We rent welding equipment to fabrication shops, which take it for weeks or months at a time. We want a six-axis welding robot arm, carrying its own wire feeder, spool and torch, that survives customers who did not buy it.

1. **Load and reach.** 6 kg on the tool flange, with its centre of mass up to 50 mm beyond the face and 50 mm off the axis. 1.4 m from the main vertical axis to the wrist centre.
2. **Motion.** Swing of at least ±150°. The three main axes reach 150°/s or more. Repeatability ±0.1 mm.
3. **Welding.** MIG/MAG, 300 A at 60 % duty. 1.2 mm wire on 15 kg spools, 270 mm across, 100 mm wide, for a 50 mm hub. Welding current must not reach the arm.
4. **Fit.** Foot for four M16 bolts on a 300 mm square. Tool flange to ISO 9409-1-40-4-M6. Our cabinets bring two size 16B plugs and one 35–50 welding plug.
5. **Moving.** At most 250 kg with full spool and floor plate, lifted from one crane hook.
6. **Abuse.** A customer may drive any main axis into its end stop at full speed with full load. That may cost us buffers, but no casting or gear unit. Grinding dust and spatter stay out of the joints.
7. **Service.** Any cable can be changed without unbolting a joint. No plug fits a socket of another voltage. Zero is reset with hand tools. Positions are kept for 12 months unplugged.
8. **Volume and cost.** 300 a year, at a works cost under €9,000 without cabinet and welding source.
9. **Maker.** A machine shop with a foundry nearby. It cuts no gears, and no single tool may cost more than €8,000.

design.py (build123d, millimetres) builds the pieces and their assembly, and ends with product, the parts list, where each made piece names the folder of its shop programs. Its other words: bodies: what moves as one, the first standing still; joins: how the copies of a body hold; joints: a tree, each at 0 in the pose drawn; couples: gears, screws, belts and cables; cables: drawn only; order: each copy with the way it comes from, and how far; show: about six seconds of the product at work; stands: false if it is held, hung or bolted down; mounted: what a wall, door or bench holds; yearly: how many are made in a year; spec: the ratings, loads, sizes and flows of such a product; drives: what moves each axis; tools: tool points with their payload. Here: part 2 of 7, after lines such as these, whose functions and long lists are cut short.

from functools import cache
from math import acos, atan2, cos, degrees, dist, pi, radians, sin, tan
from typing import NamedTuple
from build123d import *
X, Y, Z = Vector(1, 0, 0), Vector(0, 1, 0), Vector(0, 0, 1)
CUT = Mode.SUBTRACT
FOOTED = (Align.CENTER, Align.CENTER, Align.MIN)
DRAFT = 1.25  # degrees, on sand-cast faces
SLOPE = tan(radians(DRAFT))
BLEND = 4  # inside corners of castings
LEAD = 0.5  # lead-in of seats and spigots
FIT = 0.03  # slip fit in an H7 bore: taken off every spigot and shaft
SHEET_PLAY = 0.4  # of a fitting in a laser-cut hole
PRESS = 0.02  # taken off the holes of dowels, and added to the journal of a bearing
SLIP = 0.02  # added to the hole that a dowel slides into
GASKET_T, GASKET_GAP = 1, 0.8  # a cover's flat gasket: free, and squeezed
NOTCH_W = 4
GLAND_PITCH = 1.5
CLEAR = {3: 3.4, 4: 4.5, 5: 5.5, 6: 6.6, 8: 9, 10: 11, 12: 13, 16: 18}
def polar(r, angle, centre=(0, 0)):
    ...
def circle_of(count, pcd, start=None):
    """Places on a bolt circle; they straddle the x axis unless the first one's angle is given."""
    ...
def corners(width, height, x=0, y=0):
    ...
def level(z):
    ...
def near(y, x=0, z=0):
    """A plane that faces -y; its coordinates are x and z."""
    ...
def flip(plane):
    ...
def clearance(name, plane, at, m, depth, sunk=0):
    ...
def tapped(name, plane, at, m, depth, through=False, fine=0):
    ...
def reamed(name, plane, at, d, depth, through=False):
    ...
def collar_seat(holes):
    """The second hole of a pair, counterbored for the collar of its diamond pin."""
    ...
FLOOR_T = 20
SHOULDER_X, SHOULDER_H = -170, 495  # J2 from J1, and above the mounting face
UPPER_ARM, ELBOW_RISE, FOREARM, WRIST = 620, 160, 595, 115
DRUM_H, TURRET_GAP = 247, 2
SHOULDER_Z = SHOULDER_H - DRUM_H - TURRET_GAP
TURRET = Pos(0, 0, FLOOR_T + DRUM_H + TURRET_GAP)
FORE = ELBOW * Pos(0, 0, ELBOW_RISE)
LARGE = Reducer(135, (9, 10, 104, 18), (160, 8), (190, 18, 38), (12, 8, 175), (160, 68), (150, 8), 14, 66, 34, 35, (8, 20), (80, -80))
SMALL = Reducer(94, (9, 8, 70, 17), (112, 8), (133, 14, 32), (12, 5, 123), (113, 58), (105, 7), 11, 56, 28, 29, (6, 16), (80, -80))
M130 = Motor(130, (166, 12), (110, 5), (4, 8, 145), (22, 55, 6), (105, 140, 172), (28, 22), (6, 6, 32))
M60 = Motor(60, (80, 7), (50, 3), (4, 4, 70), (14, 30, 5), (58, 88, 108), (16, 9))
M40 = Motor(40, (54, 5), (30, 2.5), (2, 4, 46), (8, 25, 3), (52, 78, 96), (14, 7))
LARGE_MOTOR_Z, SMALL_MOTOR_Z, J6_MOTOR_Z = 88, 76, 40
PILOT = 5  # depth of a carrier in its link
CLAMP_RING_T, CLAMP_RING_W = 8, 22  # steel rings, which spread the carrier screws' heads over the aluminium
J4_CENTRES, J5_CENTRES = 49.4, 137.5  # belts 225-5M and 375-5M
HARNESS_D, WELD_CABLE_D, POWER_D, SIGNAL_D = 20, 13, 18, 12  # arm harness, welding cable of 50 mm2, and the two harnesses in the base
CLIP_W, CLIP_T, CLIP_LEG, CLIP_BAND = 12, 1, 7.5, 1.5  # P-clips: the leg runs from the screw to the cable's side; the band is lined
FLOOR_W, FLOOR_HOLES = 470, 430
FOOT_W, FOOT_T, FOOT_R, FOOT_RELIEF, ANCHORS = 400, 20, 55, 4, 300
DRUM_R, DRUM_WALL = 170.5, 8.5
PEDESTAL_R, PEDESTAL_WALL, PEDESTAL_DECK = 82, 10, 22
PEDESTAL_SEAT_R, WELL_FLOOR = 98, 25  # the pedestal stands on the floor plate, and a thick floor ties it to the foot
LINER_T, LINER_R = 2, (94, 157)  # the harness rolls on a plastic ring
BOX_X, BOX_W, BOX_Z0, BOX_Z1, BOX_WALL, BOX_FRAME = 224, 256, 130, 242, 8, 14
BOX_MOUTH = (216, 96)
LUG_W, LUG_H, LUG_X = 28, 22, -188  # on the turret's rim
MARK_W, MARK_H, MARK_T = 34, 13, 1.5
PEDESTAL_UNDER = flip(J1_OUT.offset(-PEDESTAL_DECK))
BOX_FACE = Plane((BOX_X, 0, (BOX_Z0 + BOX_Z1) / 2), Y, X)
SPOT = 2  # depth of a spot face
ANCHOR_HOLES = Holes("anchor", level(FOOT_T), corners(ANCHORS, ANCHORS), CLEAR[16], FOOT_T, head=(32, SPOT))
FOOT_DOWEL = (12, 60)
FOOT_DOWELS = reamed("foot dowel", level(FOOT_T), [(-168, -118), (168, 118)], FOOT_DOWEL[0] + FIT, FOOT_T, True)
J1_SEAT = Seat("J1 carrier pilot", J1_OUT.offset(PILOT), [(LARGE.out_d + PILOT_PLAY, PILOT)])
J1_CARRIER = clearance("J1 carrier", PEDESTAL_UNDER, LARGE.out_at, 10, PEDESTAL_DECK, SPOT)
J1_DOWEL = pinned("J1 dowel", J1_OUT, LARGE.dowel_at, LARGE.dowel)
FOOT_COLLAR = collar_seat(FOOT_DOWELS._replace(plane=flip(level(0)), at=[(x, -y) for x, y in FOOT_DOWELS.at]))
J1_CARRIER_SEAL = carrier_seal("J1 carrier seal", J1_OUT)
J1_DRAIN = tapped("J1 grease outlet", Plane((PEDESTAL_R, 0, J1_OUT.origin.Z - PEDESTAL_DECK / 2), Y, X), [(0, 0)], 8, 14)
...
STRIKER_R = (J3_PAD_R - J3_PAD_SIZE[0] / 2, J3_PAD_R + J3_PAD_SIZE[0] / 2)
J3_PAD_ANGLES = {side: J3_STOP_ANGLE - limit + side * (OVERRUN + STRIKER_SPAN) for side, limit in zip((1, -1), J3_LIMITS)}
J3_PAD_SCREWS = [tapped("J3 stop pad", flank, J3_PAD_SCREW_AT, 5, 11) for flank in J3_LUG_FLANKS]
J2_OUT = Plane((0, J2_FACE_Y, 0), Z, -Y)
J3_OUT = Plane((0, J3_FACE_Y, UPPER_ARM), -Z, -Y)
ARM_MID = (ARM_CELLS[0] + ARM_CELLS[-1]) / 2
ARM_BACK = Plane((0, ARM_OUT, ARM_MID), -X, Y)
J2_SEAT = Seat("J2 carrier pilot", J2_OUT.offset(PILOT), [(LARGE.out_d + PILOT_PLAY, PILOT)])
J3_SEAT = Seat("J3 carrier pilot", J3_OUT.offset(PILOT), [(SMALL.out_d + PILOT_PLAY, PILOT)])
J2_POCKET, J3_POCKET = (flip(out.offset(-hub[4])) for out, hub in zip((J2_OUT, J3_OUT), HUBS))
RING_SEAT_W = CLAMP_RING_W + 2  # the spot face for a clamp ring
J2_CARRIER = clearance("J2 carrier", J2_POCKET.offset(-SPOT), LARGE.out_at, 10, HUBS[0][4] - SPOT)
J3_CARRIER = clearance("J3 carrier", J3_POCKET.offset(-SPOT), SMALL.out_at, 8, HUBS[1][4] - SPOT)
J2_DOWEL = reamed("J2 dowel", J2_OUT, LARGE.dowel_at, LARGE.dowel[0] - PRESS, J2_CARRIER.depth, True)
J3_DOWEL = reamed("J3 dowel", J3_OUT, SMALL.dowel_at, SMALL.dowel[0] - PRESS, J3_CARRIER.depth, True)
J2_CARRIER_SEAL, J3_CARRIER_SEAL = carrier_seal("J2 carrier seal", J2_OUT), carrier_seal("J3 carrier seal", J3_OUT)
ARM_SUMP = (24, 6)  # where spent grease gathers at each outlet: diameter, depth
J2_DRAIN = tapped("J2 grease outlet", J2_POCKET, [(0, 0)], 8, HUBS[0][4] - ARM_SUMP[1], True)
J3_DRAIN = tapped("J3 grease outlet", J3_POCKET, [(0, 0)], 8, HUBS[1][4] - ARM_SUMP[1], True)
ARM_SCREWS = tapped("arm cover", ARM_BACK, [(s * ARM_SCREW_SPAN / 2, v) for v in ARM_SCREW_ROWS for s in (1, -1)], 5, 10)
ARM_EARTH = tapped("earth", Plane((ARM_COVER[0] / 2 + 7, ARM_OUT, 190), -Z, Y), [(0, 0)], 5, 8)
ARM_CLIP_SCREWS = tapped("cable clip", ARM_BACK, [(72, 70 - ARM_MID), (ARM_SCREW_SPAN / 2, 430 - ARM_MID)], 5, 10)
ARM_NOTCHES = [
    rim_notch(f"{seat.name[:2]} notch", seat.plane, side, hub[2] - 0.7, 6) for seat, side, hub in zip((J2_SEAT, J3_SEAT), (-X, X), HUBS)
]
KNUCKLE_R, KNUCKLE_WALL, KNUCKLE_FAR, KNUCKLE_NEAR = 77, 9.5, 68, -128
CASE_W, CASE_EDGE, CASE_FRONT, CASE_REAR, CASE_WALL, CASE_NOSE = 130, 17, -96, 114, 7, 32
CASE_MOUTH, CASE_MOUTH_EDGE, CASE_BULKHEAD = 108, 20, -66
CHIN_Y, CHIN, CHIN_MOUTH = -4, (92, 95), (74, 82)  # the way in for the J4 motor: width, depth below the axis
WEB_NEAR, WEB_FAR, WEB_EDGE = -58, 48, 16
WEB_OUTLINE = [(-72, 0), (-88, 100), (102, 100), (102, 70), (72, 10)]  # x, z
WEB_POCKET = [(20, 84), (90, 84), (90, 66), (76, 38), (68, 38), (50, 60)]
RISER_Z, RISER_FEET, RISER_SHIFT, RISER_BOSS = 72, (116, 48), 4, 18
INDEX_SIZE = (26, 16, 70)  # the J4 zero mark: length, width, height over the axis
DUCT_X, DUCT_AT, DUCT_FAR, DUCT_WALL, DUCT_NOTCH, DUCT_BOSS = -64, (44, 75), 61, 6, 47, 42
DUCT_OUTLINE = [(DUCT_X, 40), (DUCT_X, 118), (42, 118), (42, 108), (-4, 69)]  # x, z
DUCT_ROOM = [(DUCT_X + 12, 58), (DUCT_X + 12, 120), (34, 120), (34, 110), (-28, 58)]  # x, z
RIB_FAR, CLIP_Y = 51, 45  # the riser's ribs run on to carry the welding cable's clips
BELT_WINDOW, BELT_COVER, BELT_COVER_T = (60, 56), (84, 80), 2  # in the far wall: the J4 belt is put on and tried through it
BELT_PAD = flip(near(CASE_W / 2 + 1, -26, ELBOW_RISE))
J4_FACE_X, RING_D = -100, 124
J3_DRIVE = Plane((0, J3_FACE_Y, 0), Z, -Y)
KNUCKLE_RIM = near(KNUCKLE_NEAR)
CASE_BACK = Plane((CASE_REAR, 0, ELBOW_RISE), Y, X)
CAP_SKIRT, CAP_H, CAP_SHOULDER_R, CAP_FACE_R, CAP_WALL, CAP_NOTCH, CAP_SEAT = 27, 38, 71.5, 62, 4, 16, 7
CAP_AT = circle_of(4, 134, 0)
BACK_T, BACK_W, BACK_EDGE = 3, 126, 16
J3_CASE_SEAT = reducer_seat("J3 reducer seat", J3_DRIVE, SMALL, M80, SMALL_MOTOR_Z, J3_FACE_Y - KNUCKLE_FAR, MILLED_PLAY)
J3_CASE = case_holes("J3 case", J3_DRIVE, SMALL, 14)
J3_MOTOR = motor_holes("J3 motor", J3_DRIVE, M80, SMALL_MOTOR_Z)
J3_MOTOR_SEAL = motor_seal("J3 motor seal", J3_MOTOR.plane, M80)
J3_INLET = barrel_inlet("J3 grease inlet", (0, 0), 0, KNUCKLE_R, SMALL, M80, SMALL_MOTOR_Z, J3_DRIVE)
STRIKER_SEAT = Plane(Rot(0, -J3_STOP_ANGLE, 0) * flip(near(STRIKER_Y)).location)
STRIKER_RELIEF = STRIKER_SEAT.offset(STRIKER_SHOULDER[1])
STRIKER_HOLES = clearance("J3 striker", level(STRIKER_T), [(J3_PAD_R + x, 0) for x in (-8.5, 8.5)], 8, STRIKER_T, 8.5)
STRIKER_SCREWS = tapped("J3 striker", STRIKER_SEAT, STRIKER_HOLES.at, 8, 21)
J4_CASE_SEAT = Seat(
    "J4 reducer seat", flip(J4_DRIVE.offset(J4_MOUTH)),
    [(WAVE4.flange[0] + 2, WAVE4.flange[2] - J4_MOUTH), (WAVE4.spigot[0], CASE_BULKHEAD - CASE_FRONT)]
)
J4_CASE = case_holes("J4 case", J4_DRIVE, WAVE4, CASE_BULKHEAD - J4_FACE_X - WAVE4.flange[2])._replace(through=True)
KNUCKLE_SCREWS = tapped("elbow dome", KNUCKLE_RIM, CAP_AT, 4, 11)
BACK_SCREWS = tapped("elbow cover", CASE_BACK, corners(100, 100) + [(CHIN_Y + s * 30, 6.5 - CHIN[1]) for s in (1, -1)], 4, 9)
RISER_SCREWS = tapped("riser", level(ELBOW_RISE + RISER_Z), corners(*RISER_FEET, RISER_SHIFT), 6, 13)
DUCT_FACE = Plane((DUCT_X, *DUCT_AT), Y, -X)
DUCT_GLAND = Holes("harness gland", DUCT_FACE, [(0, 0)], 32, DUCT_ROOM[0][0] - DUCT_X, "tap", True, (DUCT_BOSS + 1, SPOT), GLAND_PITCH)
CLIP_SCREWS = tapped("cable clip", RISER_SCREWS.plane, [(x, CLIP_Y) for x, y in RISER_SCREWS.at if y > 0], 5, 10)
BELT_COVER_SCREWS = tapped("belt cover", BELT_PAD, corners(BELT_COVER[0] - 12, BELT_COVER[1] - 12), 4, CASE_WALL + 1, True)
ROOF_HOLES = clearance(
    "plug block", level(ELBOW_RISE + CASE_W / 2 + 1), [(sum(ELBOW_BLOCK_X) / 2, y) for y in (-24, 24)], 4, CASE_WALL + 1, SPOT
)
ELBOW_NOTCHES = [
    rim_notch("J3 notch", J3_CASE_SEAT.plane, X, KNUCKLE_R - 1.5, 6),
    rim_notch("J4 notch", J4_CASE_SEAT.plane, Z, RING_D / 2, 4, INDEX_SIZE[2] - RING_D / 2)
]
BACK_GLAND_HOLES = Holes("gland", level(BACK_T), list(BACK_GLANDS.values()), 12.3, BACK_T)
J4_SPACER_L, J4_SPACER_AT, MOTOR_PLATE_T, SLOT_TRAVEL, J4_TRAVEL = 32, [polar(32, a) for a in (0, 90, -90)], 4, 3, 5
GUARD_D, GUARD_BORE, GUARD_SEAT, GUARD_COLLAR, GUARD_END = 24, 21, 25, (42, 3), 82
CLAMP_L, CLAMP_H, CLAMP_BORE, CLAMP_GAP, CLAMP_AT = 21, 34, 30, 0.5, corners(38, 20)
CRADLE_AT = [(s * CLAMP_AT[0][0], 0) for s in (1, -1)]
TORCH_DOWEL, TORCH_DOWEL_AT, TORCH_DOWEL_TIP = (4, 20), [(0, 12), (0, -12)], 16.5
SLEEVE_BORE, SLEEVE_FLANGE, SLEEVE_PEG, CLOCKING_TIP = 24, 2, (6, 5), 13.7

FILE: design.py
CRADLE_TAPS = tapped("clamp", Plane((CLAMP_L, 0, 0), Y, X), CLAMP_AT + CRADLE_AT, 5, CLAMP_L - CLAMP_GAP, True)
CRADLE_DOWELS = reamed("torch dowel", CRADLE_TAPS.plane, TORCH_DOWEL_AT, TORCH_DOWEL[0] + SLIP, CLAMP_L - CLAMP_BORE / 2 + 0.5, True)
CRADLE_PEG = CRADLE_DOWELS._replace(name="sleeve peg", at=[(0, 0)], d=SLEEVE_PEG[0])
NECK_D, NECK_TOP, NECK_KNEE, NECK_R, NECK_ANGLE, NECK_RUN, NOZZLE_D, NOZZLE_L = 20, -142, -184, 70, 40, 72, 24, 64
CUFF_TOP, HOSE_D, HOSE_RIB = 150, 40, 5

RISER_PLATE, RISER_T, RISER_POST, RISER_H = (156, 76), 6, (90, 60, 3), 31
# The live wire drive stands on a plastic pad inside the earthed case, and bushes keep its screws off it
PAD_PLATE, PAD_T, BUSH_D, BUSH_FLANGE = (164, 48), 5, 8, (15, 3)
RISER_TAPS = tapped("feeder", level(RISER_T), corners(132, 16), 6, RISER_T, True)
FEEDER_Z = RISER_Z + 2 * RISER_T + RISER_H
FEEDER = FORE * Pos(-RISER_SHIFT, 0, FEEDER_Z)
FEEDER_X, FEEDER_Y, FEEDER_H, FEEDER_EDGE, FEEDER_T = (-114, 98), (-88, 78), 195, 16, 1.5
WIRE_Y, WIRE_Z, FEEDER_CUFF = -38, 100, 78
FEEDER_PORTS, FEEDER_LATCH = [(-33, 53), (43, 159)], (-7, 33, 26, 42)
DOOR_GAP, DOOR_SWING, LATCH_TRAVEL, LATCH_BOLT = 0.5, 180, 7, (12, 2.8, 3.2)  # the bolt: width, thickness, and how far behind the door's face
HINGE_Y, HINGE_Z, HINGE_X, HINGE_L, HINGE_D, HINGE_PIN = FEEDER_Y[1] - FEEDER_EDGE - 1, FEEDER_H + 2.5, (-70, 54), 20, 4.6, 2.5

SPOOL_X, SPOOL_Z, SPOOL_D, SPOOL_W, SPOOL_BORE, SPOOL_CORE = 201, 218, 270, 100, 52, 140
GUARD_OD, GUARD_DEPTH, GUARD_T = 328, 122, 3
SPINDLE_D, SPINDLE_FLANGE, SPINDLE_AT = 20, (90, 8), circle_of(3, 66, 60)
BRACKET_T, BRACKET_R, BRACKET_W, BRACKET_TAB = 8, 12, 96, 90
BRACKET_ANGLE, BRACKET_REACH, TAB_W = 58, 220, 50
CONDUIT_AT = 68
CONDUIT_GLAND = tapped("conduit gland", Plane((BRACKET_REACH, 0, CONDUIT_AT), Y, X), [(0, 0)], 16, BRACKET_T, True, GLAND_PITCH)
SPOOL = TURRET * near(PAD_Y - BRACKET_T, SPOOL_X, SPOOL_Z).location
SPOOL_FROM = GUARD_T + SPINDLE_FLANGE[1] + 4


# ================================================================ features
def sketch(plane, points, round_by=0):
    """A polygon; a third number rounds that corner, round_by all of them."""
    with BuildSketch(plane) as outline:
        Polygon(*[p[:2] for p in points], align=None)
        if round_by:
            fillet(outline.vertices(), round_by)
        for u, v, r in [p for p in points if len(p) == 3]:
            fillet(outline.vertices().sort_by_distance((u, v, 0))[0], r)
    return outline.sketch


def rounded(plane, width, height, r=0, x=0, y=0):
    return sketch(plane, corners(width, height, x, y), r)


def prism(plane, outline, height, mode=Mode.ADD):
    extrude(outline, height, dir=plane.z_dir, mode=mode)


def block(xs, ys, zs, r=0, mode=Mode.ADD):
    """A box between limits, with its upright edges rounded."""
    prism(Plane.XY, rounded(level(zs[0]), abs(xs[1] - xs[0]), abs(ys[1] - ys[0]), r, sum(xs) / 2, sum(ys) / 2), zs[1] - zs[0], mode)


def turned(points, plane=Plane.XY, mode=Mode.ADD):
    """Revolves an outline of (radius, height) about the plane's normal."""
    revolve(sketch(Plane(plane.origin, plane.x_dir, -plane.y_dir), points), Axis(plane.origin, plane.z_dir), mode=mode)


def disc(d, z0, z1, plane=Plane.XY, at=((0, 0),), mode=Mode.ADD):
    with Locations(plane.offset(min(z0, z1))), Locations(*at):
        Cylinder(d / 2, abs(z1 - z0), align=FOOTED, mode=mode)


def ring(outer, inner, z0, z1, plane=Plane.XY, mode=Mode.ADD):
    turned([(inner / 2, z0), (outer / 2, z0), (outer / 2, z1), (inner / 2, z1)], plane, mode)


def hexagon(across, z0, z1, plane=Plane.XY, mode=Mode.ADD):
    prism(plane, sketch(plane.offset(z0), circle_of(6, across / cos(pi / 6), 0)), z1 - z0, mode)


def octagon(width, edge, crown=0):
    """A square with cut corners; crown lifts the middle of its top and bottom, for draft."""
    a, b = width / 2, width / 2 - edge
    upper = [(a, b), (b, a), *([(0, a + crown)] if crown else []), (-b, a), (-a, b)]
    return upper + [(-u, -v) for u, v in upper]


def drill(*patterns):
    """Cuts hole patterns; threads are drawn at their major diameter."""
    for h in patterns:
        r = h.d / 2
        core = r - h.pitch / 2 if h.kind == "tap" else r - 0.1 * (h.kind == "ream")
        mouth = [(h.head[0] / 2, 1), (h.head[0] / 2, -h.head[1]), (r, -h.head[1])] if h.head else [(r, 0.3)]
        if h.through:
            floor = [(r, -h.depth - 0.3), (0, -h.depth - 0.3)]
        else:
            floor = [
                *([(r, -h.depth), (core, -h.depth)] if core < r else []), (core, -h.drilled), (0, -h.drilled - core * tan(radians(20)))
            ]
        with BuildPart(mode=Mode.PRIVATE) as tool:
            turned([(0, mouth[0][1]), *mouth, *floor])
        with Locations(h.plane), Locations(*h.at):
            add(tool.part, mode=CUT)


def bore(*seats):
    """Cuts stepped seats, with a lead-in at each step."""
    for seat in seats:
        outline, top = [(0, 0)], 0
        for d, depth in seat.steps:
            outline += [(d / 2 + LEAD, -top), (d / 2, -top - LEAD), (d / 2, -depth)]
            top = depth
        turned([*outline, (0, -top)], seat.plane, CUT)


def groove(*grooves):
    for g in grooves:
        ring(g.outer_d, g.outer_d - 2 * g.width, -g.depth, 0, g.plane, CUT)


def notch(*cuts):
    for n in cuts:
        with BuildSketch(n.plane) as slot:
            with Locations((sum(n.span) / 2, 0)):
                SlotCenterToCenter(n.span[1] - n.span[0], NOTCH_W)
        prism(n.plane, slot.sketch, -n.depth, CUT)


def gasket(outline):
    """A flat gasket, at its free thickness."""
    with BuildPart() as sheet:
        extrude(outline, GASKET_T, dir=Z)
    return sheet.part


def keyhole(plane, r, half, end, blend):
    """A round end with a straight bar that runs along x to end."""
    with BuildSketch(plane) as outline:
        Circle(r)
        with Locations((end / 2, 0)):
            Rectangle(end, 2 * half)
        fillet([v for v in outline.vertices() if abs(abs(v.Y) - half) < 0.01 and 0 < v.X < r], blend)
    return outline.sketch


# ================================================================ base
def drum_r(z):
    return DRUM_R + (DRUM_H - z) * SLOPE


def floor_plate_outline(plane):
    return sketch(plane, octagon(FLOOR_W, 20))


def make_floor_plate():
    with BuildPart() as plate:
        extrude(floor_plate_outline(level(-FLOOR_T)), FLOOR_T)
        drill(*FLOOR_PATTERNS)
    return plate.part


FLOOR_PATTERNS = [
    tapped("anchor", level(0), ANCHOR_HOLES.at, 16, FLOOR_T, True),
    reamed("foot dowel", level(0), FOOT_DOWELS.at, FOOT_DOWEL[0] - PRESS, FLOOR_T, True),
    clearance("floor bolt", level(0), circle_of(4, FLOOR_HOLES + 6, 0), 12, FLOOR_T),
]


@cache
def base_skin():
    with BuildPart() as skin:
        extrude(rounded(Plane.XY, FOOT_W, FOOT_W, FOOT_R), FOOT_T, taper=2 * DRAFT)
        turned([(0, FOOT_T), (drum_r(FOOT_T), FOOT_T), (DRUM_R, DRUM_H), (0, DRUM_H)])
        fillet(skin.edges().filter_by(GeomType.CIRCLE).sort_by(SortBy.RADIUS)[-1], BLEND + 2)
        prism(BOX_FACE, rounded(BOX_FACE, BOX_W, BOX_Z1 - BOX_Z0, 6), -BOX_X + PEDESTAL_R + 10)
        fillet(skin.edges(Select.NEW), BLEND)
        block((ROOF_PAD_X, BOX_X), (-ROOF_PAD_W / 2, ROOF_PAD_W / 2), (BOX_Z1, ROOF_PAD_Z))
        prism(BASE_MARK_FACE, rounded(BASE_MARK_FACE, MARK_W + 20, 2 * MARK_H + 8, 0, 0, MARK_H / 2 + 3), 5, CUT)
    return skin.part


@cache
def base_room():
    """The ring in which the harness loops, and the connector box."""
    floor, top = WELL_FLOOR, J1_SEAT.plane.origin.Z
    with BuildPart() as room:
        turned(
            [
                (PEDESTAL_R, floor, 8), (drum_r(floor) - DRUM_WALL, floor, 8), (DRUM_R - DRUM_WALL, DRUM_H), (0, DRUM_H), (0, top),
                (PEDESTAL_R, top)
            ]
        )
        prism(
            BOX_FACE, rounded(BOX_FACE.offset(-BOX_FRAME), BOX_W - 2 * BOX_WALL, BOX_Z1 - BOX_Z0 - 2 * BOX_WALL, 5),
            -BOX_X + BOX_FRAME + PEDESTAL_R + 15
        )
        prism(BOX_FACE, rounded(BOX_FACE, *BOX_MOUTH, 6), -BOX_FRAME)
        block((DRUM_R - DRUM_WALL + 4, BOX_X - BOX_FRAME), (-ROOF_UNDER_W / 2, ROOF_UNDER_W / 2), (ROOF_UNDER, BOX_Z1), 6, CUT)
        disc(16, -12, 0, BASE_EARTH.plane, mode=CUT)
    return room.part


@cache
def base_hollow():
    """The relief under the foot, and the inside of the pedestal."""
    r, top = PEDESTAL_R - PEDESTAL_WALL, PEDESTAL_UNDER.origin.Z
    with BuildPart() as hollow:
        turned([(0, 0), (r, 0), (r, top, BLEND), (0, top)])
        turned([(PEDESTAL_SEAT_R, 0), (DRUM_R - 4, 0), (DRUM_R - 8, FOOT_RELIEF), (PEDESTAL_SEAT_R + 4, FOOT_RELIEF)])
    return hollow.part


def make_base():
    with BuildPart() as base:
        add(base_skin())
        add([base_room(), base_hollow()], mode=CUT)
        bore(J1_SEAT, RIM_SEAL_SEAT)
        groove(J1_CARRIER_SEAL)
        notch(BASE_NOTCH)
        drill(
            ANCHOR_HOLES, FOOT_DOWELS, J1_CARRIER, J1_DOWEL, J1_SUMP, J1_GREASE_WAY, J1_DRAIN, J1_OUTLET, BOX_SCREWS, BASE_MARK_SCREWS,
            BASE_EARTH, WELL_CLIP_SCREW, LINER_SCREWS, YOKE_SCREWS, SHELF_HOLES, FOOT_COLLAR, collar_seat(J1_DOWEL)
        )
    return base.part


def well_liner_outline():
    with BuildSketch() as outline:
        Circle(LINER_R[1])
        Circle(LINER_R[0], mode=CUT)
        with Locations(*WELL_CLIP_SCREW.at, *LINER_SCREWS.at):
            Circle(CLEAR[6] / 2, mode=CUT)
    return outline.sketch


def make_well_liner():
    with BuildPart() as liner:
        extrude(well_liner_outline(), LINER_T)
    return liner.part


def harness_shelf_outline():
    (inner, outer), (end, width) = SHELF_R, SHELF_TONGUE
    with BuildSketch() as outline:
        with BuildLine():
            arcs = [CenterArc((0, 0), r, -SHELF_SPAN, 2 * SHELF_SPAN) for r in SHELF_R]
            for t in (0, 1):
                Line(arcs[0] @ t, arcs[1] @ t)
        make_face()
        with Locations(((inner + outer) / 2, 0)):
            Rectangle(end - (inner + outer) / 2, width, align=(Align.MIN, Align.CENTER))
        fillet(outline.vertices(), 8)
    return outline.sketch


def make_harness_shelf():
    with BuildPart() as shelf:
        extrude(harness_shelf_outline(), SHELF_T, dir=Z)
        drill(SHELF_TAPS)
    return shelf.part


def make_stop_yoke():
    with BuildPart() as yoke:
        Box(YOKE_W, YOKE_L, YOKE_H, align=FOOTED)
        block((-YOKE_W / 2, YOKE_W / 2), (-YOKE_GAP / 2, YOKE_GAP / 2), (YOKE_FLOOR, YOKE_H), mode=CUT)
        drill(YOKE_HOLES, YOKE_ROD_HOLE, YOKE_ROD_TAP)
    return yoke.part


def stop_dog_outline():
    half = [(YOKE_W / 2, DOG_W / 2), (DOG_TAPER[0] - DOG_NOSE, DOG_W / 2), (-DOG_NOSE, DOG_W / 2 - DOG_TAPER[1])]
    return sketch(Plane.XY, half + [(x, -y) for x, y in half[::-1]])


def make_stop_dog():
    """About its hole; the yoke's floor keeps it from turning."""
    with BuildPart() as dog:
        extrude(stop_dog_outline(), DOG_H / 2, both=True)
        drill(DOG_HOLE)
    return dog.part


def panel_gasket_outline():
    with BuildSketch() as outline:
        RectangleRounded(PANEL_W, PANEL_H, 5)
        RectangleRounded(*BOX_MOUTH, 6, mode=CUT)
        with Locations(*BOX_SCREWS.at):
            Circle(CLEAR[5] / 2, mode=CUT)
    return outline.sketch


def make_panel_gasket():
    return gasket(panel_gasket_outline())


def weld_socket_hole(at):
    """The keyed hole for a welding socket."""
    with BuildSketch() as hole:
        with Locations(at):
            Circle((WELD_HOLE + SHEET_PLAY) / 2)
            with Locations((WELD_HOLE / 2, 0)):
                RectangleRounded(2 * WELD_KEY[0] + SHEET_PLAY, WELD_KEY[1] + SHEET_PLAY, 0.5)
    return hole.sketch


def connector_plate_outline():
    with BuildSketch() as outline:
        RectangleRounded(PANEL_W, PANEL_H, 5)
        with Locations(*SOCKETS):
            RectangleRounded(*SOCKET_CUT, 2, mode=CUT)
        add(weld_socket_hole(WELD_SOCKET), mode=CUT)
        with Locations(GROMMET_AT):
            Circle(GROMMET_HOLE / 2, mode=CUT)
        with Locations(*BOX_SCREWS.at):
            Circle(CLEAR[5] / 2, mode=CUT)
    return outline.sketch


def make_connector_plate():
    with BuildPart() as plate:
        extrude(connector_plate_outline(), PANEL_T)
        drill(SOCKET_SCREWS, HOLDER_SCREWS, CELL_COVER_SCREWS, EARTH_SCREW, STANDOFF_HOLES)
    return plate.part


def battery_gasket_outline():
    """The rim of the battery cover, with its two ears."""
    (width, length, _), wall = CELL_COVER, CELL_COVER_WALL
    with BuildSketch() as outline:
        RectangleRounded(width, length, CELL_COVER_R)
        RectangleRounded(*CELL_COVER_EAR[:2], 5)
        fillet([v for v in outline.vertices() if dist((abs(v.X), abs(v.Y)), (CELL_COVER_EAR[0] / 2, length / 2)) < 0.01], 3)
        RectangleRounded(width - 2 * wall, length - 2 * wall, CELL_COVER_R - wall, mode=CUT)
        with Locations(*CELL_COVER_HOLES.at):
            Circle(CELL_COVER_HOLES.d / 2, mode=CUT)
    return outline.sketch


def make_battery_gasket():
    return gasket(battery_gasket_outline())


def make_battery_cover():
    (width, length, height), wall = CELL_COVER, CELL_COVER_WALL
    with BuildPart() as cover:
        extrude(rounded(Plane.XY, width, length, CELL_COVER_R), height, taper=CELL_COVER_DRAFT)
        fillet(cover.edges().group_by(Axis.Z)[-1], 1.5 * wall)
        room = rounded(Plane.XY, width - 2 * wall, length - 2 * wall, CELL_COVER_R - wall)
        extrude(room, height - wall, taper=CELL_COVER_DRAFT, mode=CUT)
        fillet(cover.edges(Select.LAST).group_by(Axis.Z)[-1], wall / 2)
        extrude(battery_gasket_outline(), CELL_COVER_EAR[2])
    return cover.part


def make_battery_board():
    with BuildPart() as board:
        with BuildSketch():
            Rectangle(*BOARD_SIZE)
            with Locations(*corners(*BOARD_HOLES)):
                Circle(1.6, mode=CUT)
        extrude(amount=BOARD_T)
    return board.part


def stop_sleeve_profile():
    spigot, flange, post, low = (STOP_SPIGOT[0] - FIT) / 2, STOP_D / 2, STOP_SLEEVE / 2, -STOP_SPIGOT[1]
    return [
        (0, low), (spigot - LEAD, low), (spigot, low + LEAD), (spigot, 0), (flange - LEAD, 0), (flange, LEAD), (flange, STOP_FLANGE_T - LEAD),
        (flange - LEAD, STOP_FLANGE_T), (post + 1, STOP_FLANGE_T), (post, STOP_FLANGE_T + 1), (post, STOP_L - 1), (post - 1, STOP_L), (0, STOP_L)
    ]


def make_stop_sleeve():
    with BuildPart() as sleeve:
        turned(stop_sleeve_profile())
        drill(STOP_HOLES)
    return sleeve.part


# ================================================================ turret
def lobed(plane, inset):
    """The shoulder's outline: the barrel, with a lobe at the lower rear for the motor's plugs."""
    big, small, blend = BARREL_R - inset, LOBE_R - inset, LOBE_BLEND + inset
    lobe = polar(LOBE_REACH, LOBE_ANGLE)
    rear = LOBE_ANGLE + degrees(acos((big - small) / LOBE_REACH))
    front = LOBE_ANGLE - degrees(acos(((big + blend) ** 2 + LOBE_REACH**2 - (small + blend) ** 2) / (2 * (big + blend) * LOBE_REACH)))
    hollow = polar(big + blend, front)
    onto = degrees(atan2(hollow[1] - lobe[1], hollow[0] - lobe[0]))
    with BuildSketch(plane) as outline:
        with BuildLine():
            ThreePointArc(polar(big, rear), polar(big, 120), polar(big, front))
            RadiusArc(polar(big, front), polar(small, onto, lobe), blend)
            ThreePointArc(polar(small, onto, lobe), polar(small, LOBE_ANGLE, lobe), polar(small, rear, lobe))
            Line(polar(small, rear, lobe), polar(big, rear))
        make_face()
    return outline.sketch

@cache
def neck_body(wall):
    """The flared neck under the barrel, or with a wall the room in it."""
    flare = [(r - wall, z) for r, z in NECK_FLARE]
    with BuildPart() as neck:
        with BuildSketch(Plane.XZ):
            with BuildLine():
                ThreePointArc(*flare)
                Polyline(flare[2], (flare[2][0], SHOULDER_Z), (0, SHOULDER_Z), (0, DISC_T), flare[0])
            make_face()
        revolve(axis=Axis.Z)
        block((-300, TOWER_FRONT + 2), (NECK_NEAR + wall, NECK_FAR - wall), (DISC_T, SHOULDER_Z), mode=Mode.INTERSECT)
        if not wall:
            curved = neck.edges().filter_by(GeomType.LINE, reverse=True)
            fillet([e for e in curved if e.bounding_box().size.Y < 0.1 and e.bounding_box().size.Z > 100], 8)
    return neck.part


def lifting_post():
    with BuildPart() as post:
        with BuildSketch(level(DISC_T - 4)):
            with BuildLine():
                rib = [(POST_X + s * (POST_D / 2 + 1.5), NECK_NEAR + 2) for s in (1, -1)]
                nose = [(POST_X + s * POST_D / 2, POST_Y) for s in (1, -1)]
                Polyline(nose[0], *rib, nose[1])
                ThreePointArc(nose[1], (POST_X, POST_Y - POST_D / 2), nose[0])
            make_face()
        extrude(amount=POST_H, dir=Z)
        split(bisect_by=Plane(Pos(0, POST_Y, POST_H) * Rot(DRAFT, 0, 0)), keep=Keep.BOTTOM)
    return post.part


@cache
def turret_skin():
    shoulder = near(0, SHOULDER_X, SHOULDER_Z)
    far, close, crown = BARREL_FAR * SLOPE, -BARREL_NEAR * SLOPE, DISC_T + 2.2
    with BuildPart() as skin:
        # disc: its top falls away from the parting on both sides, for draft
        disc(2 * DRUM_R, 0, DISC_T + 4)
        end = Plane((-200, 0, 0), Y, X)
        prism(
            end, sketch(end, [(-180, 0), (180, 0), (180, crown - 180 * SLOPE), (0, crown), (-180, crown - 180 * SLOPE)]), 400,
            Mode.INTERSECT
        )
        # stop lug and zero-mark pad on the rim
        for x, half, z0, z1 in (
            (LUG_X, LUG_W / 2, 0, LUG_H), (MARK_FACE.origin.X, MARK_W / 2 + 1, MARK_Z - MARK_H / 2 - 1, MARK_Z + MARK_H / 2)
        ):
            block((x, -DRUM_R + 8), (-half, half), (z0, z1))
        # neck and motor tower
        add([neck_body(0), tower_body()])
        fillet([e for e in skin.edges(Select.NEW) if e.bounding_box().max.Z < crown + 0.1], BLEND - 1)
        # barrel
        turned([(0, -BARREL_FAR), (BARREL_R - far, -BARREL_FAR), (BARREL_R, 0), (0, 0)], shoulder)
        loft([lobed(shoulder, 0), lobed(SHOULDER_RIM, close)], ruled=True)
        # lifting post on its rib
        add(lifting_post())
        fillet([e for e in skin.edges(Select.NEW) if e.center().Y < NECK_NEAR - 1 and e.center().Z < crown or e.length > 90], BLEND - 1)
        # gusset for the J1 nipple
        side = Plane((-GUSSET_W / 2, 0, 0), Y, X)
        gusset = [(NECK_FAR - 2, DISC_T - 2), (NECK_FAR + GUSSET + 2, DISC_T - 2), (NECK_FAR - 2, DISC_T + GUSSET + 2)]
        prism(side, sketch(side, gusset), GUSSET_W)
        # machined pads: spool bracket, J2 stop, gland
        prism(near(0), rounded(near(PAD_Y, *PAD_AT), *PAD_SIZE, 9), -4)
        disc(STOP_D + 2, -3, 0, J2_STOP_FACE)
        prism(TURRET_FAR, rounded(TURRET_FAR, *GLAND_PAD, 15, *HARNESS_GLAND.at[0]), -6)
    return skin.part


@cache
def tower_body():
    """The housing of the J1 motor, up to its sloping rim."""
    crown = -NECK_NEAR * SLOPE
    with BuildPart() as tower:
        with BuildSketch(level(DISC_T - 4)) as plan:
            Polygon(
                (TOWER_FRONT - 40, NECK_NEAR), (TOWER_REAR - crown, NECK_NEAR), (TOWER_REAR, 0), (TOWER_REAR - crown, NECK_FAR),
                (TOWER_FRONT - 40, NECK_FAR), align=None
            )
            fillet([v for v in plan.vertices() if v.X > 0 and abs(v.Y) > 1], TOWER_R)
        extrude(amount=TOWER_RIM + 20)
        split(bisect_by=TOWER_TOP, keep=Keep.BOTTOM)
    return tower.part


def tower_opening(plane):
    front, rear, sides = TOWER_FRONT, TOWER_REAR - NECK_WALL - 1, (NECK_NEAR + NECK_WALL, NECK_FAR - NECK_WALL)
    return sketch(plane, [(front, sides[0], TOWER_CORNER), (rear, sides[0], 10), (rear, sides[1], 10), (front, sides[1], TOWER_CORNER)])


def j1_motor_pad():
    return rounded(J1_MOTOR.plane, J1_PAD[0], J1_PAD[1], 26, (J1_PAD[0] - J1_PAD[1]) / 2)


@cache
def turret_room():
    """Motor tower, neck and the motor's side of the barrel: one room."""
    seat, shoulder = J2_DRIVE.offset(LARGE_MOTOR_Z), near(0, SHOULDER_X, SHOULDER_Z)
    floor = -seat.origin.Y - 3
    with BuildPart() as barrel:
        turned([(0, floor), (BARREL_R - BARREL_WALL, floor, 6), (BARREL_R - BARREL_WALL - 2, -BARREL_NEAR), (0, -BARREL_NEAR)], shoulder)
        loft([lobed(shoulder.offset(-LOBE_FROM), BARREL_WALL + 1), lobed(SHOULDER_RIM, BARREL_WALL + 3)], ruled=True)
        # the bosses of the dome's screws run down to the motor's seat as ribs, which feed them
        disc(18, BARREL_NEAR + floor, 0, SHOULDER_RIM, DOME_AT, CUT)
        disc(LARGE.spigot[0], -4, 0, seat, mode=CUT)
        # the barrel's wall ends bluntly where the lobe opens into the neck
        edge = shoulder.offset(-LOBE_FROM)
        gap = [polar(BARREL_R - 17, a) for a in LOBE_GAP] + [polar(BARREL_R + 2, a) for a in LOBE_GAP[::-1]]
        prism(edge, sketch(edge, gap), LOBE_FROM - NECK_NEAR - NECK_WALL)
    with BuildPart() as room:
        add(neck_body(NECK_WALL))
        # the side walls run straight on from the neck into the tower, and the J2 leads lie along the near one
        block((TOWER_FRONT, 0), (NECK_NEAR + NECK_WALL, NECK_FAR - NECK_WALL), (DISC_T, TOWER_LEDGE_Z))
        disc(2 * BARREL_R - 2, -BARREL_FAR, -BARREL_NEAR, shoulder, mode=CUT)
        prism(Plane.XY, tower_opening(level(DISC_T)), TOWER_RIM + 60 - DISC_T)
        # the flat on the barrel, for the hood's sealing strip
        with BuildPart(mode=Mode.PRIVATE) as flat:
            half = HOOD_STRIP[0] / 2 + 1
            block((TOWER_FRONT, TOWER_FRONT + 2 * TOWER_CORNER), (HOOD_Y - half, HOOD_Y + half), (TOWER_RIM, TOWER_RIM + 60))
            split(bisect_by=TOWER_TOP, keep=Keep.TOP)
        add(flat.part)
        split(bisect_by=TOWER_TOP.offset(30), keep=Keep.BOTTOM)
        disc(18, -26, 31, TOWER_TOP, HOOD_AT, CUT)
        disc(M130.flange[0] + 10, DISC_T - 1, J1_MOTOR.plane.origin.Z - 4, mode=CUT)
        prism(Plane.XY, j1_motor_pad(), -5, CUT)
        block([J2_STOP_AT[0] + x for x in STOP_BOSS_X], (BARREL_FAR - STOP_WALL, BARREL_FAR), (DISC_T, TOWER_LEDGE_Z), mode=CUT)
        prism(near(0), rounded(near(PAD_Y, *PAD_AT), *PAD_SIZE, 9), -19, CUT)
        add(barrel.part)
    return room.part


@cache
def turret_hollow():
    """The recess under the deck, with the way for the harness."""
    top = DISC_T - DECK_T
    with BuildPart() as hollow:
        turned([(J1_BOSS_R, 0), (DRUM_R - DRUM_WALL, 0), (DRUM_R - DRUM_WALL - 1, top, 8), (J1_BOSS_R, top, 6)])
        prism(Plane.XY, rounded(level(top - 5), *HARNESS_HOLE, 15, HARNESS_X, HARNESS_Y), DECK_T + 6)
        disc(26, DISC_T - DECK_EYE.drilled - 6, top, at=DECK_EYE.at, mode=CUT)
    return hollow.part


def make_turret():
    with BuildPart() as turret:
        add(turret_skin())
        add(turret_room(), mode=CUT)
        add(turret_hollow(), mode=CUT)
        bore(J1_CASE_SEAT, J2_CASE_SEAT, J2_STOP_SEAT)
        groove(J1_MOTOR_SEAL, J2_MOTOR_SEAL)
        notch(*TURRET_NOTCHES)
        drill(
            J1_CASE, J2_CASE, J1_MOTOR, J2_MOTOR, *J1_INLET, *J2_INLET, SHOULDER_SCREWS, HOOD_SCREWS, BRACKET_SCREWS, J2_STOP,
            HARNESS_GLAND, DECK_GLAND, BLOCK_SCREWS, DECK_CLIP_SCREW, EYE_HOLE, BARREL_EYE, DECK_EYE, MARK_SCREWS
        )
    return turret.part


def zero_mark_outline():
    with BuildSketch() as outline:
        RectangleRounded(MARK_W, MARK_H, 1.5)
        with Locations(*MARK_SCREWS.at):
            Circle(CLEAR[3] / 2, mode=CUT)
    return outline.sketch


@cache
def make_zero_mark():
    with BuildPart() as mark:
        extrude(zero_mark_outline(), MARK_T)
        block((-0.1, 0.1), (-MARK_H / 2, MARK_H / 2), (MARK_T - 0.3, MARK_T), mode=CUT)
    return mark.part


def notches(at, d, seat, top, mode, wall=0):
    """Scallops that lead down to the screws of a cover, or with a wall the bosses round them."""
    for p in at:
        turned([(0, seat), (d / 2 + wall, seat), (d / 2 + wall + (top - seat) * 1.5 * SLOPE, top), (0, top)], Plane((*p, 0)), mode)


DOME_INSET = -BARREL_NEAR * SLOPE
DOME_HOLES = clearance("dome", level(DOME_SEAT + SPOT), DOME_AT, 5, DOME_SEAT + SPOT, SPOT)


@cache
def shoulder_dome_skin():
    with BuildPart() as skin:
        loft([lobed(level(0), DOME_INSET), lobed(level(DOME_SKIRT), DOME_INSET + 1.5), lobed(level(DOME_H), DOME_FACET)], ruled=True)
        fillet([e for e in skin.edges() if abs(e.center().Z - DOME_SKIRT) < 0.1 or abs(e.center().Z - DOME_H) < 0.1], 5)
        notches(DOME_AT, DOME_NOTCH, DOME_SEAT + SPOT, DOME_H, CUT)
    return skin.part


@cache
def shoulder_dome_room():
    with BuildPart() as room:
        loft(
            [
                lobed(level(0), DOME_INSET + DOME_WALL), lobed(level(DOME_SKIRT - 2), DOME_INSET + 1.5 + DOME_WALL),
                lobed(level(DOME_H - DOME_WALL), DOME_FACET + 2)
            ],
            ruled=True
        )
        notches(DOME_AT, DOME_NOTCH, -1, DOME_H, CUT, DOME_WALL)
    return room.part


def make_shoulder_dome():
    with BuildPart() as dome:
        add(shoulder_dome_skin())
        add(shoulder_dome_room(), mode=CUT)
        drill(DOME_HOLES)
    return dome.part


def rim_gasket_outline(outer, inner, at, boss, m):
    """A cover's rim, with a land round each screw."""
    with BuildSketch() as outline:
        add(outer)
        add(inner, mode=CUT)
        with Locations(*at):
            Circle(boss / 2)
            Circle(CLEAR[m] / 2, mode=CUT)
        add(outer, mode=Mode.INTERSECT)
    return outline.sketch


def shoulder_gasket_outline():
    return rim_gasket_outline(lobed(Plane.XY, DOME_INSET), lobed(Plane.XY, BARREL_WALL + 3), DOME_AT, 16, 5)


def make_shoulder_gasket():
    return gasket(shoulder_gasket_outline())


HOOD_HOLES = clearance("hood", level(HOOD_SEAT + SPOT), HOOD_AT, 5, HOOD_SEAT + SPOT, SPOT)


def hood_notches(seat, wall):
    """Slots from the hood's sides and rear in to its screws, or with a wall the bosses round them."""
    for x, y in HOOD_AT:
        angle = 0 if x > HOOD_REAR - TOWER_R else 90 if y > 0 else -90
        ends = []
        for z in (seat, HOOD_H + 1):
            with BuildSketch(level(z)) as slot:
                with Locations(polar(15, angle, (x, y))):
                    SlotCenterToCenter(30, CAP_NOTCH + 2 * wall + 3 * SLOPE * (z - seat), rotation=angle)
            ends.append(slot.sketch)
        loft(ends, ruled=True, mode=CUT)


def hood_outline(inset):
    x0, x1, y0, y1 = HOOD_FRONT + inset, HOOD_REAR - inset, NECK_NEAR + inset, NECK_FAR - inset
    return sketch(Plane.XY, [(x, y, r - inset) for x, r, ys in ((x0, HOOD_FRONT_R, (y1, y0)), (x1, TOWER_R, (y0, y1))) for y in ys])


def hood_body(wall):
    with BuildPart() as hood:
        extrude(hood_outline(wall), HOOD_H - wall, dir=Z, taper=2 * DRAFT)
        fillet(hood.edges().group_by(Axis.Z)[-1], HOOD_EDGE - wall)
        hood_notches(-1 if wall else HOOD_SEAT + SPOT, wall)
    return hood.part


def make_motor_hood():
    with BuildPart() as hood:
        add(hood_body(0))
        add(hood_body(HOOD_WALL), mode=CUT)
        drill(HOOD_HOLES)
    return hood.part


def hood_gasket_outline():
    """Open at the front, where the strip seals."""
    with BuildSketch() as outline:
        add(rim_gasket_outline(hood_outline(0), hood_outline(NECK_WALL), HOOD_AT, 16, 5))
        with Locations((HOOD_FRONT, HOOD_Y)):
            Rectangle(4 * NECK_WALL, HOOD_W - 2 * NECK_WALL - 2 * TOWER_CORNER, mode=CUT)
    return outline.sketch


def make_hood_gasket():
    return gasket(hood_gasket_outline())


def make_hood_strip():
    """On the hood's front wall, as fitted: the barrel's flat squeezes it by 30 %."""
    length, height = HOOD_STRIP
    side, lean = near(HOOD_Y + length / 2), tan(radians(TOWER_TILT))
    wall = [(HOOD_FRONT + z * tan(radians(2 * DRAFT)), z) for z in (-GASKET_GAP, height)]
    flat = [(TOWER_FRONT / cos(radians(TOWER_TILT)) - (z + GASKET_GAP) * lean - 0.5, z) for _, z in wall]
    with BuildPart() as strip:
        prism(side, sketch(side, wall + flat[::-1]), length)
    return strip.part


# ================================================================ upper arm
def shank(y, column, inset=0):
    """The shank's outline at y, from one column of its rows."""
    side = [(row[column] - inset, row[0]) for row in SHANK]
    other = [(-x, z) for x, z in side[::-1]]
    with BuildSketch(near(y)) as outline:
        with BuildLine():
            Spline(*side)
            Line(side[-1], other[0])
            Spline(*other)
            Line(other[-1], side[0])
        make_face()
    return outline.sketch


def j3_stop_outline():
    """The striker's boss on the elbow's barrel, at the parting."""
    root, end = KNUCKLE_R - 7, STRIKER_R[1] + KNUCKLE_FAR * SLOPE
    return rounded(STRIKER_SEAT.offset(-STRIKER_Y), end - root, J3_STOP_W, 0, (root + end) / 2)


def j3_lug_outline():
    """The lug on the upper hub, at the parting: each flank lies parallel to the striker's, as that meets its pad."""
    offset = J3_PAD_SIZE[2] + J3_PAD_PLATE[1] - (ARM_PARTING - J3_PAD_Y) * SLOPE
    rear, front = (
        [polar(offset, angle + side * 90, polar(r, angle)) for r in (HUBS[1][2] - 14, STRIKER_R[1] + 1.5)]
        for side, angle in J3_PAD_ANGLES.items()
    )
    with BuildSketch(near(ARM_PARTING, 0, UPPER_ARM)) as outline:
        with BuildLine():
            Line(*rear)
            Line(*front)
            for a, b in zip(front, rear):
                RadiusArc(a, b, dist(a, (0, 0)))
        make_face()
    return outline.sketch


@cache
def upper_arm_skin():
    edge = ARM_OUT - ARM_EDGE
    lean = (edge - ARM_PARTING) * 1.2 * SLOPE
    with BuildPart() as skin:
        loft([shank(SHANK_IN, 1), shank(ARM_PARTING, 2), shank(edge, 2, lean), shank(ARM_OUT, 2, ARM_EDGE + lean)], ruled=True)
        for z, face, r, pocket, web in HUBS:
            hub, inner, floor = flip(near(0, 0, z)), face - PILOT, face + web
            turned(
                [
                    (0, inner), (r - (ARM_PARTING - inner) * SLOPE, inner), (r, ARM_PARTING), (r - lean, edge),
                    (r - lean - ARM_EDGE, ARM_OUT), (0, ARM_OUT)
                ],
                hub
            )
            turned([(0, floor), (pocket - 2, floor, 7), (pocket, ARM_OUT), (0, ARM_OUT)], hub, CUT)
        extrude(j3_lug_outline(), ARM_PARTING - J3_SEAT.plane.origin.Y, dir=-Y, taper=DRAFT)
        extrude(j3_lug_outline(), 6, dir=Y, taper=30)
    return skin.part


@cache
def upper_arm_room():
    """Three cells between cross ribs, each open to the outer face."""
    with BuildPart() as room:
        loft(
            [shank(SHANK_IN + ARM_WALL, 1, 4), shank(ARM_PARTING + 4, 2, ARM_WALL), shank(ARM_OUT - ARM_WALL - 5, 2, ARM_WALL + 1)],
            ruled=True
        )
        block((-150, 150), (0, 200), (ARM_CELLS[0], ARM_CELLS[-1]), mode=Mode.INTERSECT)
        for z in ARM_CELLS[1:-1]:
            block((-150, 150), (0, 200), (z - ARM_RIB / 2, z + ARM_RIB / 2), mode=CUT)
        fillet(room.edges(), BLEND)
        for low, high in zip(ARM_CELLS, ARM_CELLS[1:]):
            prism(ARM_BACK, rounded(ARM_BACK, *ARM_WINDOW, 20, 0, (low + high) / 2 - ARM_MID), -ARM_WALL - 6)
    return room.part


def make_upper_arm():
    with BuildPart() as arm:
        add(upper_arm_skin())
        add(upper_arm_room(), mode=CUT)
        bore(J2_SEAT, J3_SEAT)
        for out, floor, g in ((J2_OUT, J2_POCKET, LARGE), (J3_OUT, J3_POCKET, SMALL)):
            disc(ARM_SUMP[0], -ARM_SUMP[1], 0, out, mode=CUT)
            ring(g.out_bolts[2] + RING_SEAT_W, g.out_bolts[2] - RING_SEAT_W, -SPOT, 1, floor, CUT)
        groove(J2_CARRIER_SEAL, J3_CARRIER_SEAL)
        notch(*ARM_NOTCHES)
        drill(J2_CARRIER, J3_CARRIER, J2_DOWEL, J3_DOWEL, J2_DRAIN, J3_DRAIN, ARM_SCREWS, ARM_CLIP_SCREWS, ARM_EARTH, *J3_PAD_SCREWS)
        drill(collar_seat(J2_DOWEL), collar_seat(J3_DOWEL))
    return arm.part


def clamp_ring_outline(g):
    with BuildSketch() as outline:
        Circle((g.out_bolts[2] + CLAMP_RING_W) / 2)
        Circle((g.out_bolts[2] - CLAMP_RING_W) / 2, mode=CUT)
        with Locations(*g.out_at):
            Circle(CLEAR[g.out_bolts[1]] / 2, mode=CUT)
    return outline.sketch


def clamp_ring(g):
    with BuildPart() as plate:
        extrude(clamp_ring_outline(g), CLAMP_RING_T)
    return plate.part


def make_j2_clamp_ring():
    return clamp_ring(LARGE)


def make_j3_clamp_ring():
    return clamp_ring(SMALL)


def arm_cover_outline():
    with BuildSketch() as outline:
        RectangleRounded(*ARM_COVER, 12)
        with Locations(*ARM_SCREWS.at, ARM_CLIP_SCREWS.at[1]):
            Circle(CLEAR[5] / 2, mode=CUT)
    return outline.sketch


def make_arm_cover():
    with BuildPart() as cover:
        extrude(arm_cover_outline(), ARM_COVER_T)
    return cover.part


@cache
def make_cable_saddle():
    t, inner, outer = SADDLE_T, SADDLE_GAP / 2, SADDLE_GAP / 2 + SADDLE_T
    half = [(inner, SADDLE_H), (inner, 0), (SADDLE_L / 2, 0), (SADDLE_L / 2, t), (outer, t), (outer, SADDLE_H + t)]
    with BuildPart() as saddle:
        with BuildSketch(Plane.XZ) as section:
            Polygon(*half, *[(-x, z) for x, z in half[::-1]], align=None)
            for radius, bends in ((SADDLE_R, (half[0], half[4])), (SADDLE_R + t, (half[1], half[5]))):
                fillet([v for v in section.vertices() if any(dist((abs(v.X), v.Y), p) < 0.01 for p in bends)], radius)
        extrude(amount=SADDLE_W / 2, both=True)
        disc(CLEAR[5], 0, t, at=[(s * ARM_SCREW_SPAN / 2, 0) for s in (1, -1)], mode=CUT)
    return saddle.part


# ================================================================ elbow
@cache
def elbow_skin():
    front = Plane((CASE_FRONT, 0, ELBOW_RISE), Y, X)
    length, flare = CASE_REAR - CASE_FRONT, tan(radians(CASE_NOSE))
    with BuildPart() as skin:
        # box with its conical nose
        prism(front, sketch(front, octagon(CASE_W, CASE_EDGE, (CASE_W / 2 - CASE_EDGE) * SLOPE)), length)
        fillet([e for e in skin.edges().filter_by(Axis.X) if abs(e.center().Y) > 1], 6)
        turned(
            [(0, 0), (RING_D / 2, 0), (RING_D / 2 + 50 * flare, 50), (RING_D / 2 + 50 * flare, length), (0, length)], front, Mode.INTERSECT
        )
        # web down to the barrel, chamfered at the front
        sections = []
        for y, edge in ((WEB_NEAR, WEB_EDGE), (WEB_NEAR + WEB_EDGE, 0), (0, 0), (WEB_FAR - WEB_EDGE, 0), (WEB_FAR, WEB_EDGE)):
            lean = abs(y) * 1.3 * SLOPE
            sections.append(
                sketch(
                    near(y),
                    [
                        (x + lean + edge * z / WEB_OUTLINE[1][1] if x < 0 else x - lean, z + 18 * (z == WEB_OUTLINE[1][1]))
                        for x, z in WEB_OUTLINE
                    ]
                )
            )
        loft(sections, ruled=True)
        fillet([e for e in skin.edges(Select.NEW) if e.length > 150], BLEND)
        sides = [(CHIN_Y + s * CHIN[0] / 2, z) for s, z in ((1, -CHIN[1]), (1, 0), (-1, 0), (-1, -CHIN[1]))]
        prism(CASE_BACK, sketch(CASE_BACK, [*sides, (0, -CHIN[1] - (CHIN[0] / 2 - CHIN_Y) * SLOPE)]), -24)
        # barrel
        turned(
            [
                (0, -KNUCKLE_FAR), (KNUCKLE_R - KNUCKLE_FAR * SLOPE, -KNUCKLE_FAR), (KNUCKLE_R, 0),
                (KNUCKLE_R + KNUCKLE_NEAR * SLOPE, -KNUCKLE_NEAR), (0, -KNUCKLE_NEAR)
            ],
            near(0)
        )
        fillet([e for e in skin.edges(Select.NEW) if e.length > 150], BLEND)
        # boss for the J3 striker, and the pad for the belt cover
        extrude(j3_stop_outline(), KNUCKLE_FAR, dir=Y, taper=DRAFT)
        prism(BELT_PAD, rounded(BELT_PAD, *BELT_COVER, 6), -3)
        # harness duct, with the notch and the boss for its gland
        low = DUCT_AT[0] - DUCT_NOTCH / 2
        leans = [(y, (y - low) * 1.3 * SLOPE) for y in (low, DUCT_FAR)]
        loft([sketch(near(y), [(x - lean * (x > DUCT_X), z) for x, z in DUCT_OUTLINE]) for y, lean in leans], ruled=True)
        prism(DUCT_FACE, rounded(DUCT_FACE, 2 * DUCT_NOTCH, DUCT_NOTCH, 6, DUCT_NOTCH / 2), DUCT_X - CASE_FRONT, CUT)
        turned([(0, 0), (DUCT_BOSS / 2, 0), (DUCT_BOSS / 2, -20), (12, -32), (0, -32)], DUCT_FACE)
        # ribs under the riser, and the J4 zero mark
        top = ELBOW_RISE + CASE_W / 2
        for x in (RISER_SHIFT - RISER_FEET[0] / 2, RISER_SHIFT + RISER_FEET[0] / 2):
            block(
                (x - RISER_BOSS / 2, x + RISER_BOSS / 2), (-RISER_PLATE[1] / 2, RISER_PLATE[1] / 2), (top - 4, ELBOW_RISE + RISER_Z),
                RISER_BOSS / 2 - 1
            )
            fillet(skin.edges(Select.NEW), BLEND - 1)
            block((x - CLIP_W / 2, x + CLIP_W / 2), (0, RIB_FAR), (top - 8, ELBOW_RISE + RISER_Z), CLIP_W / 2 - 1)
        block((CASE_FRONT, CASE_FRONT + INDEX_SIZE[0]), (-INDEX_SIZE[1] / 2, INDEX_SIZE[1] / 2), (top - 8, ELBOW_RISE + INDEX_SIZE[2]))
    return skin.part

@cache
def elbow_room():
    """Box, web and the motor's side of the barrel: one room."""
    seat, wall = J3_DRIVE.offset(SMALL_MOTOR_Z), Plane((CASE_BULKHEAD, 0, ELBOW_RISE), Y, X)
    floor, r = -seat.origin.Y - 3, KNUCKLE_R - KNUCKLE_WALL
    with BuildPart() as duct:
        far, mouth = near(DUCT_FAR - DUCT_WALL), DUCT_GLAND.depth
        prism(far, sketch(far, DUCT_ROOM, 3), HARNESS_D + 6)
        disc(SMALL.flange[0] + 2 + 2 * DUCT_WALL, -KNUCKLE_FAR, 0, near(0), mode=CUT)
        turned(
            [(0, -mouth), (DUCT_GLAND.d / 2 + 0.5, -mouth), (DUCT_GLAND.d / 2 + 0.5, -mouth - 5), (9, -mouth - 14), (0, -mouth - 14)],
            DUCT_FACE
        )
    with BuildPart() as room:
        prism(wall, sketch(wall, octagon(CASE_W - 2 * CASE_WALL, CASE_EDGE - 3), 5), CASE_REAR - 14 - CASE_BULKHEAD)
        prism(CASE_BACK, sketch(CASE_BACK, octagon(CASE_MOUTH, CASE_MOUTH_EDGE), 5), -14)
        prism(CASE_BACK, rounded(CASE_BACK, *CHIN_MOUTH, 3, CHIN_Y, -CHIN_MOUTH[1] / 2), -40)
        block(
            (CASE_BULKHEAD, WEB_OUTLINE[2][0] - CASE_WALL - 2), (WEB_NEAR + CASE_WALL, WEB_FAR - CASE_WALL),
            (KNUCKLE_R - 1, ELBOW_RISE - 40), 16
        )
        block((-30, 30), (WEB_NEAR + CASE_WALL, -14), (40, KNUCKLE_R), 8)
        inside = near(WEB_FAR - CASE_WALL - 1)
        prism(inside, sketch(inside, WEB_POCKET, BLEND), WEB_FAR - WEB_NEAR - 2 * CASE_WALL - 2)
        turned([(0, floor), (r, floor, 6), (r - 2.5, -KNUCKLE_NEAR), (0, -KNUCKLE_NEAR)], near(0))
        disc(12, -22, 0, KNUCKLE_RIM, CAP_AT, CUT)
        disc(SMALL.spigot[0], -4, 0, seat, mode=CUT)
        disc(16, -20, 0, RISER_SCREWS.plane, RISER_SCREWS.at, CUT)
        prism(BELT_PAD, rounded(BELT_PAD, *BELT_WINDOW, 10), -CASE_WALL - 2)
        behind = DUCT_FACE.offset(-DUCT_GLAND.depth)
        prism(behind, rounded(behind, 2 * (DUCT_NOTCH + DUCT_WALL), DUCT_NOTCH + 2 * DUCT_WALL, 12, DUCT_NOTCH / 2), 20, CUT)
        add(duct.part)
    return room.part


def make_elbow_housing():
    with BuildPart() as housing:
        add(elbow_skin())
        add(elbow_room(), mode=CUT)
        bore(J3_CASE_SEAT, J4_CASE_SEAT)
        prism(STRIKER_SEAT, rounded(STRIKER_SEAT, 2 * J3_PAD_SIZE[0], J3_STOP_W, 0, STRIKER_R[1]), STRIKER_T, CUT)
        relief = rounded(STRIKER_RELIEF, 2 * (J3_PAD_SIZE[0] + STRIKER_SHOULDER[0]), J3_STOP_W, 0, STRIKER_R[1])
        prism(STRIKER_RELIEF, relief, STRIKER_T, CUT)
        groove(J3_MOTOR_SEAL)
        notch(*ELBOW_NOTCHES)
        drill(
            J3_CASE, J3_MOTOR, *J3_INLET, J4_CASE, KNUCKLE_SCREWS, BACK_SCREWS, RISER_SCREWS, DUCT_GLAND, CLIP_SCREWS, BELT_COVER_SCREWS,
            ROOF_HOLES, STRIKER_SCREWS
        )
    return housing.part


def j3_striker_outline():
    """About the J3 axis, from which its flanks run out."""
    half = [(r, r * tan(radians(STRIKER_SPAN))) for r in STRIKER_R]
    return sketch(Plane.XY, [(x, -y) for x, y in half] + half[::-1], 1.5)


def make_j3_striker():
    with BuildPart() as striker:
        extrude(j3_striker_outline(), STRIKER_T)
        drill(STRIKER_HOLES)
    return striker.part


CAP_R = KNUCKLE_R + KNUCKLE_NEAR * SLOPE
CAP_SCREW_HOLES = clearance("dome", level(CAP_SEAT + SPOT), CAP_AT, 4, CAP_SEAT + SPOT, SPOT)


def elbow_dome_body(wall):
    with BuildPart() as dome:
        turned(
            [
                (0, 0), (CAP_R - wall, 0), (CAP_SHOULDER_R - wall, CAP_SKIRT - wall / 2), (CAP_FACE_R - wall / 2, CAP_H - wall),
                (0, CAP_H - wall)
            ]
        )
        fillet([e for e in dome.edges().filter_by(GeomType.CIRCLE) if e.center().Z > 1], 4)
        notches(CAP_AT, CAP_NOTCH, -1 if wall else CAP_SEAT + SPOT, CAP_H + 1, CUT, wall)
    return dome.part


def make_elbow_dome():
    with BuildPart() as dome:
        add(elbow_dome_body(0))
        add(elbow_dome_body(CAP_WALL), mode=CUT)
        drill(CAP_SCREW_HOLES)
    return dome.part


def elbow_dome_gasket_outline():
    with BuildSketch() as outline:
        Circle(CAP_R)
        Circle(CAP_R - 7, mode=CUT)
        with Locations(*CAP_AT):
            Circle(6)
            Circle(CLEAR[4] / 2, mode=CUT)
    return outline.sketch


def make_elbow_dome_gasket():
    return gasket(elbow_dome_gasket_outline())


def elbow_back_outline():
    with BuildSketch() as outline:
        Polygon(*octagon(BACK_W, BACK_EDGE), align=None)
        with Locations((CHIN_Y, -CHIN[1] / 2)):
            Rectangle(CHIN[0] - 8, CHIN[1] - 2)
        fillet([v for v in outline.vertices() if abs(v.Y + BACK_W / 2) > 0.1], 5)
        with Locations(*BACK_SCREWS.at):
            Circle(CLEAR[4] / 2, mode=CUT)
    return outline.sketch


def elbow_cover_outline():
    with BuildSketch() as outline:
        add(elbow_back_outline())
        with Locations(*BACK_GLAND_HOLES.at):
            Circle(BACK_GLAND_HOLES.d / 2, mode=CUT)
    return outline.sketch


def make_elbow_cover():
    with BuildPart() as cover:
        extrude(elbow_cover_outline(), BACK_T)
    return cover.part


def elbow_cover_gasket_outline():
    with BuildSketch() as outline:
        add(elbow_back_outline())
        add(sketch(Plane.XY, octagon(CASE_MOUTH, CASE_MOUTH_EDGE), 5), mode=CUT)
        add(rounded(Plane.XY, *CHIN_MOUTH, 3, CHIN_Y, -CHIN_MOUTH[1] / 2), mode=CUT)
    return outline.sketch


def make_elbow_cover_gasket():
    return gasket(elbow_cover_gasket_outline())


def belt_cover_outline(window=False):
    with BuildSketch() as outline:
        RectangleRounded(*BELT_COVER, 6)
        if window:
            RectangleRounded(*BELT_WINDOW, 10, mode=CUT)
        with Locations(*BELT_COVER_SCREWS.at):
            Circle(CLEAR[4] / 2, mode=CUT)
    return outline.sketch


def make_belt_cover():
    with BuildPart() as cover:
        extrude(belt_cover_outline(), BELT_COVER_T)
    return cover.part


def make_belt_cover_gasket():
    return gasket(belt_cover_outline(window=True))


J4_PLATE_TAPS = tapped("J4 motor", level(MOTOR_PLATE_T), [(x - J4_CENTRES, y) for x, y in M60.at], 4, MOTOR_PLATE_T, True)
J5_PLATE_TAPS = tapped("J5 motor", level(MOTOR_PLATE_T), M40.at, 4, MOTOR_PLATE_T, True)
PLATE_PLAY = 0.3  # round a motor's pilot in its slotted plate


def j4_plate_outline():
    low, half = -J4_CENTRES - M60.size / 2 - 1, M60.size / 2 + 1
    with BuildSketch() as outline:
        Polygon(
            (low, -half), (-24, -half), (-12, -40), (12, -40), (42, -10), (42, 10), (12, 40), (-12, 40), (-24, half), (low, half),
            align=None
        )
        fillet(outline.vertices(), 3)
        SlotCenterToCenter(J4_TRAVEL, GUARD_D + 4, mode=CUT)
        with Locations(*J4_SPACER_AT):
            SlotCenterToCenter(J4_TRAVEL, CLEAR[4], mode=CUT)
        with Locations((-J4_CENTRES, 0)):
            Circle((M60.pilot[0] + PLATE_PLAY) / 2, mode=CUT)
    return outline.sketch
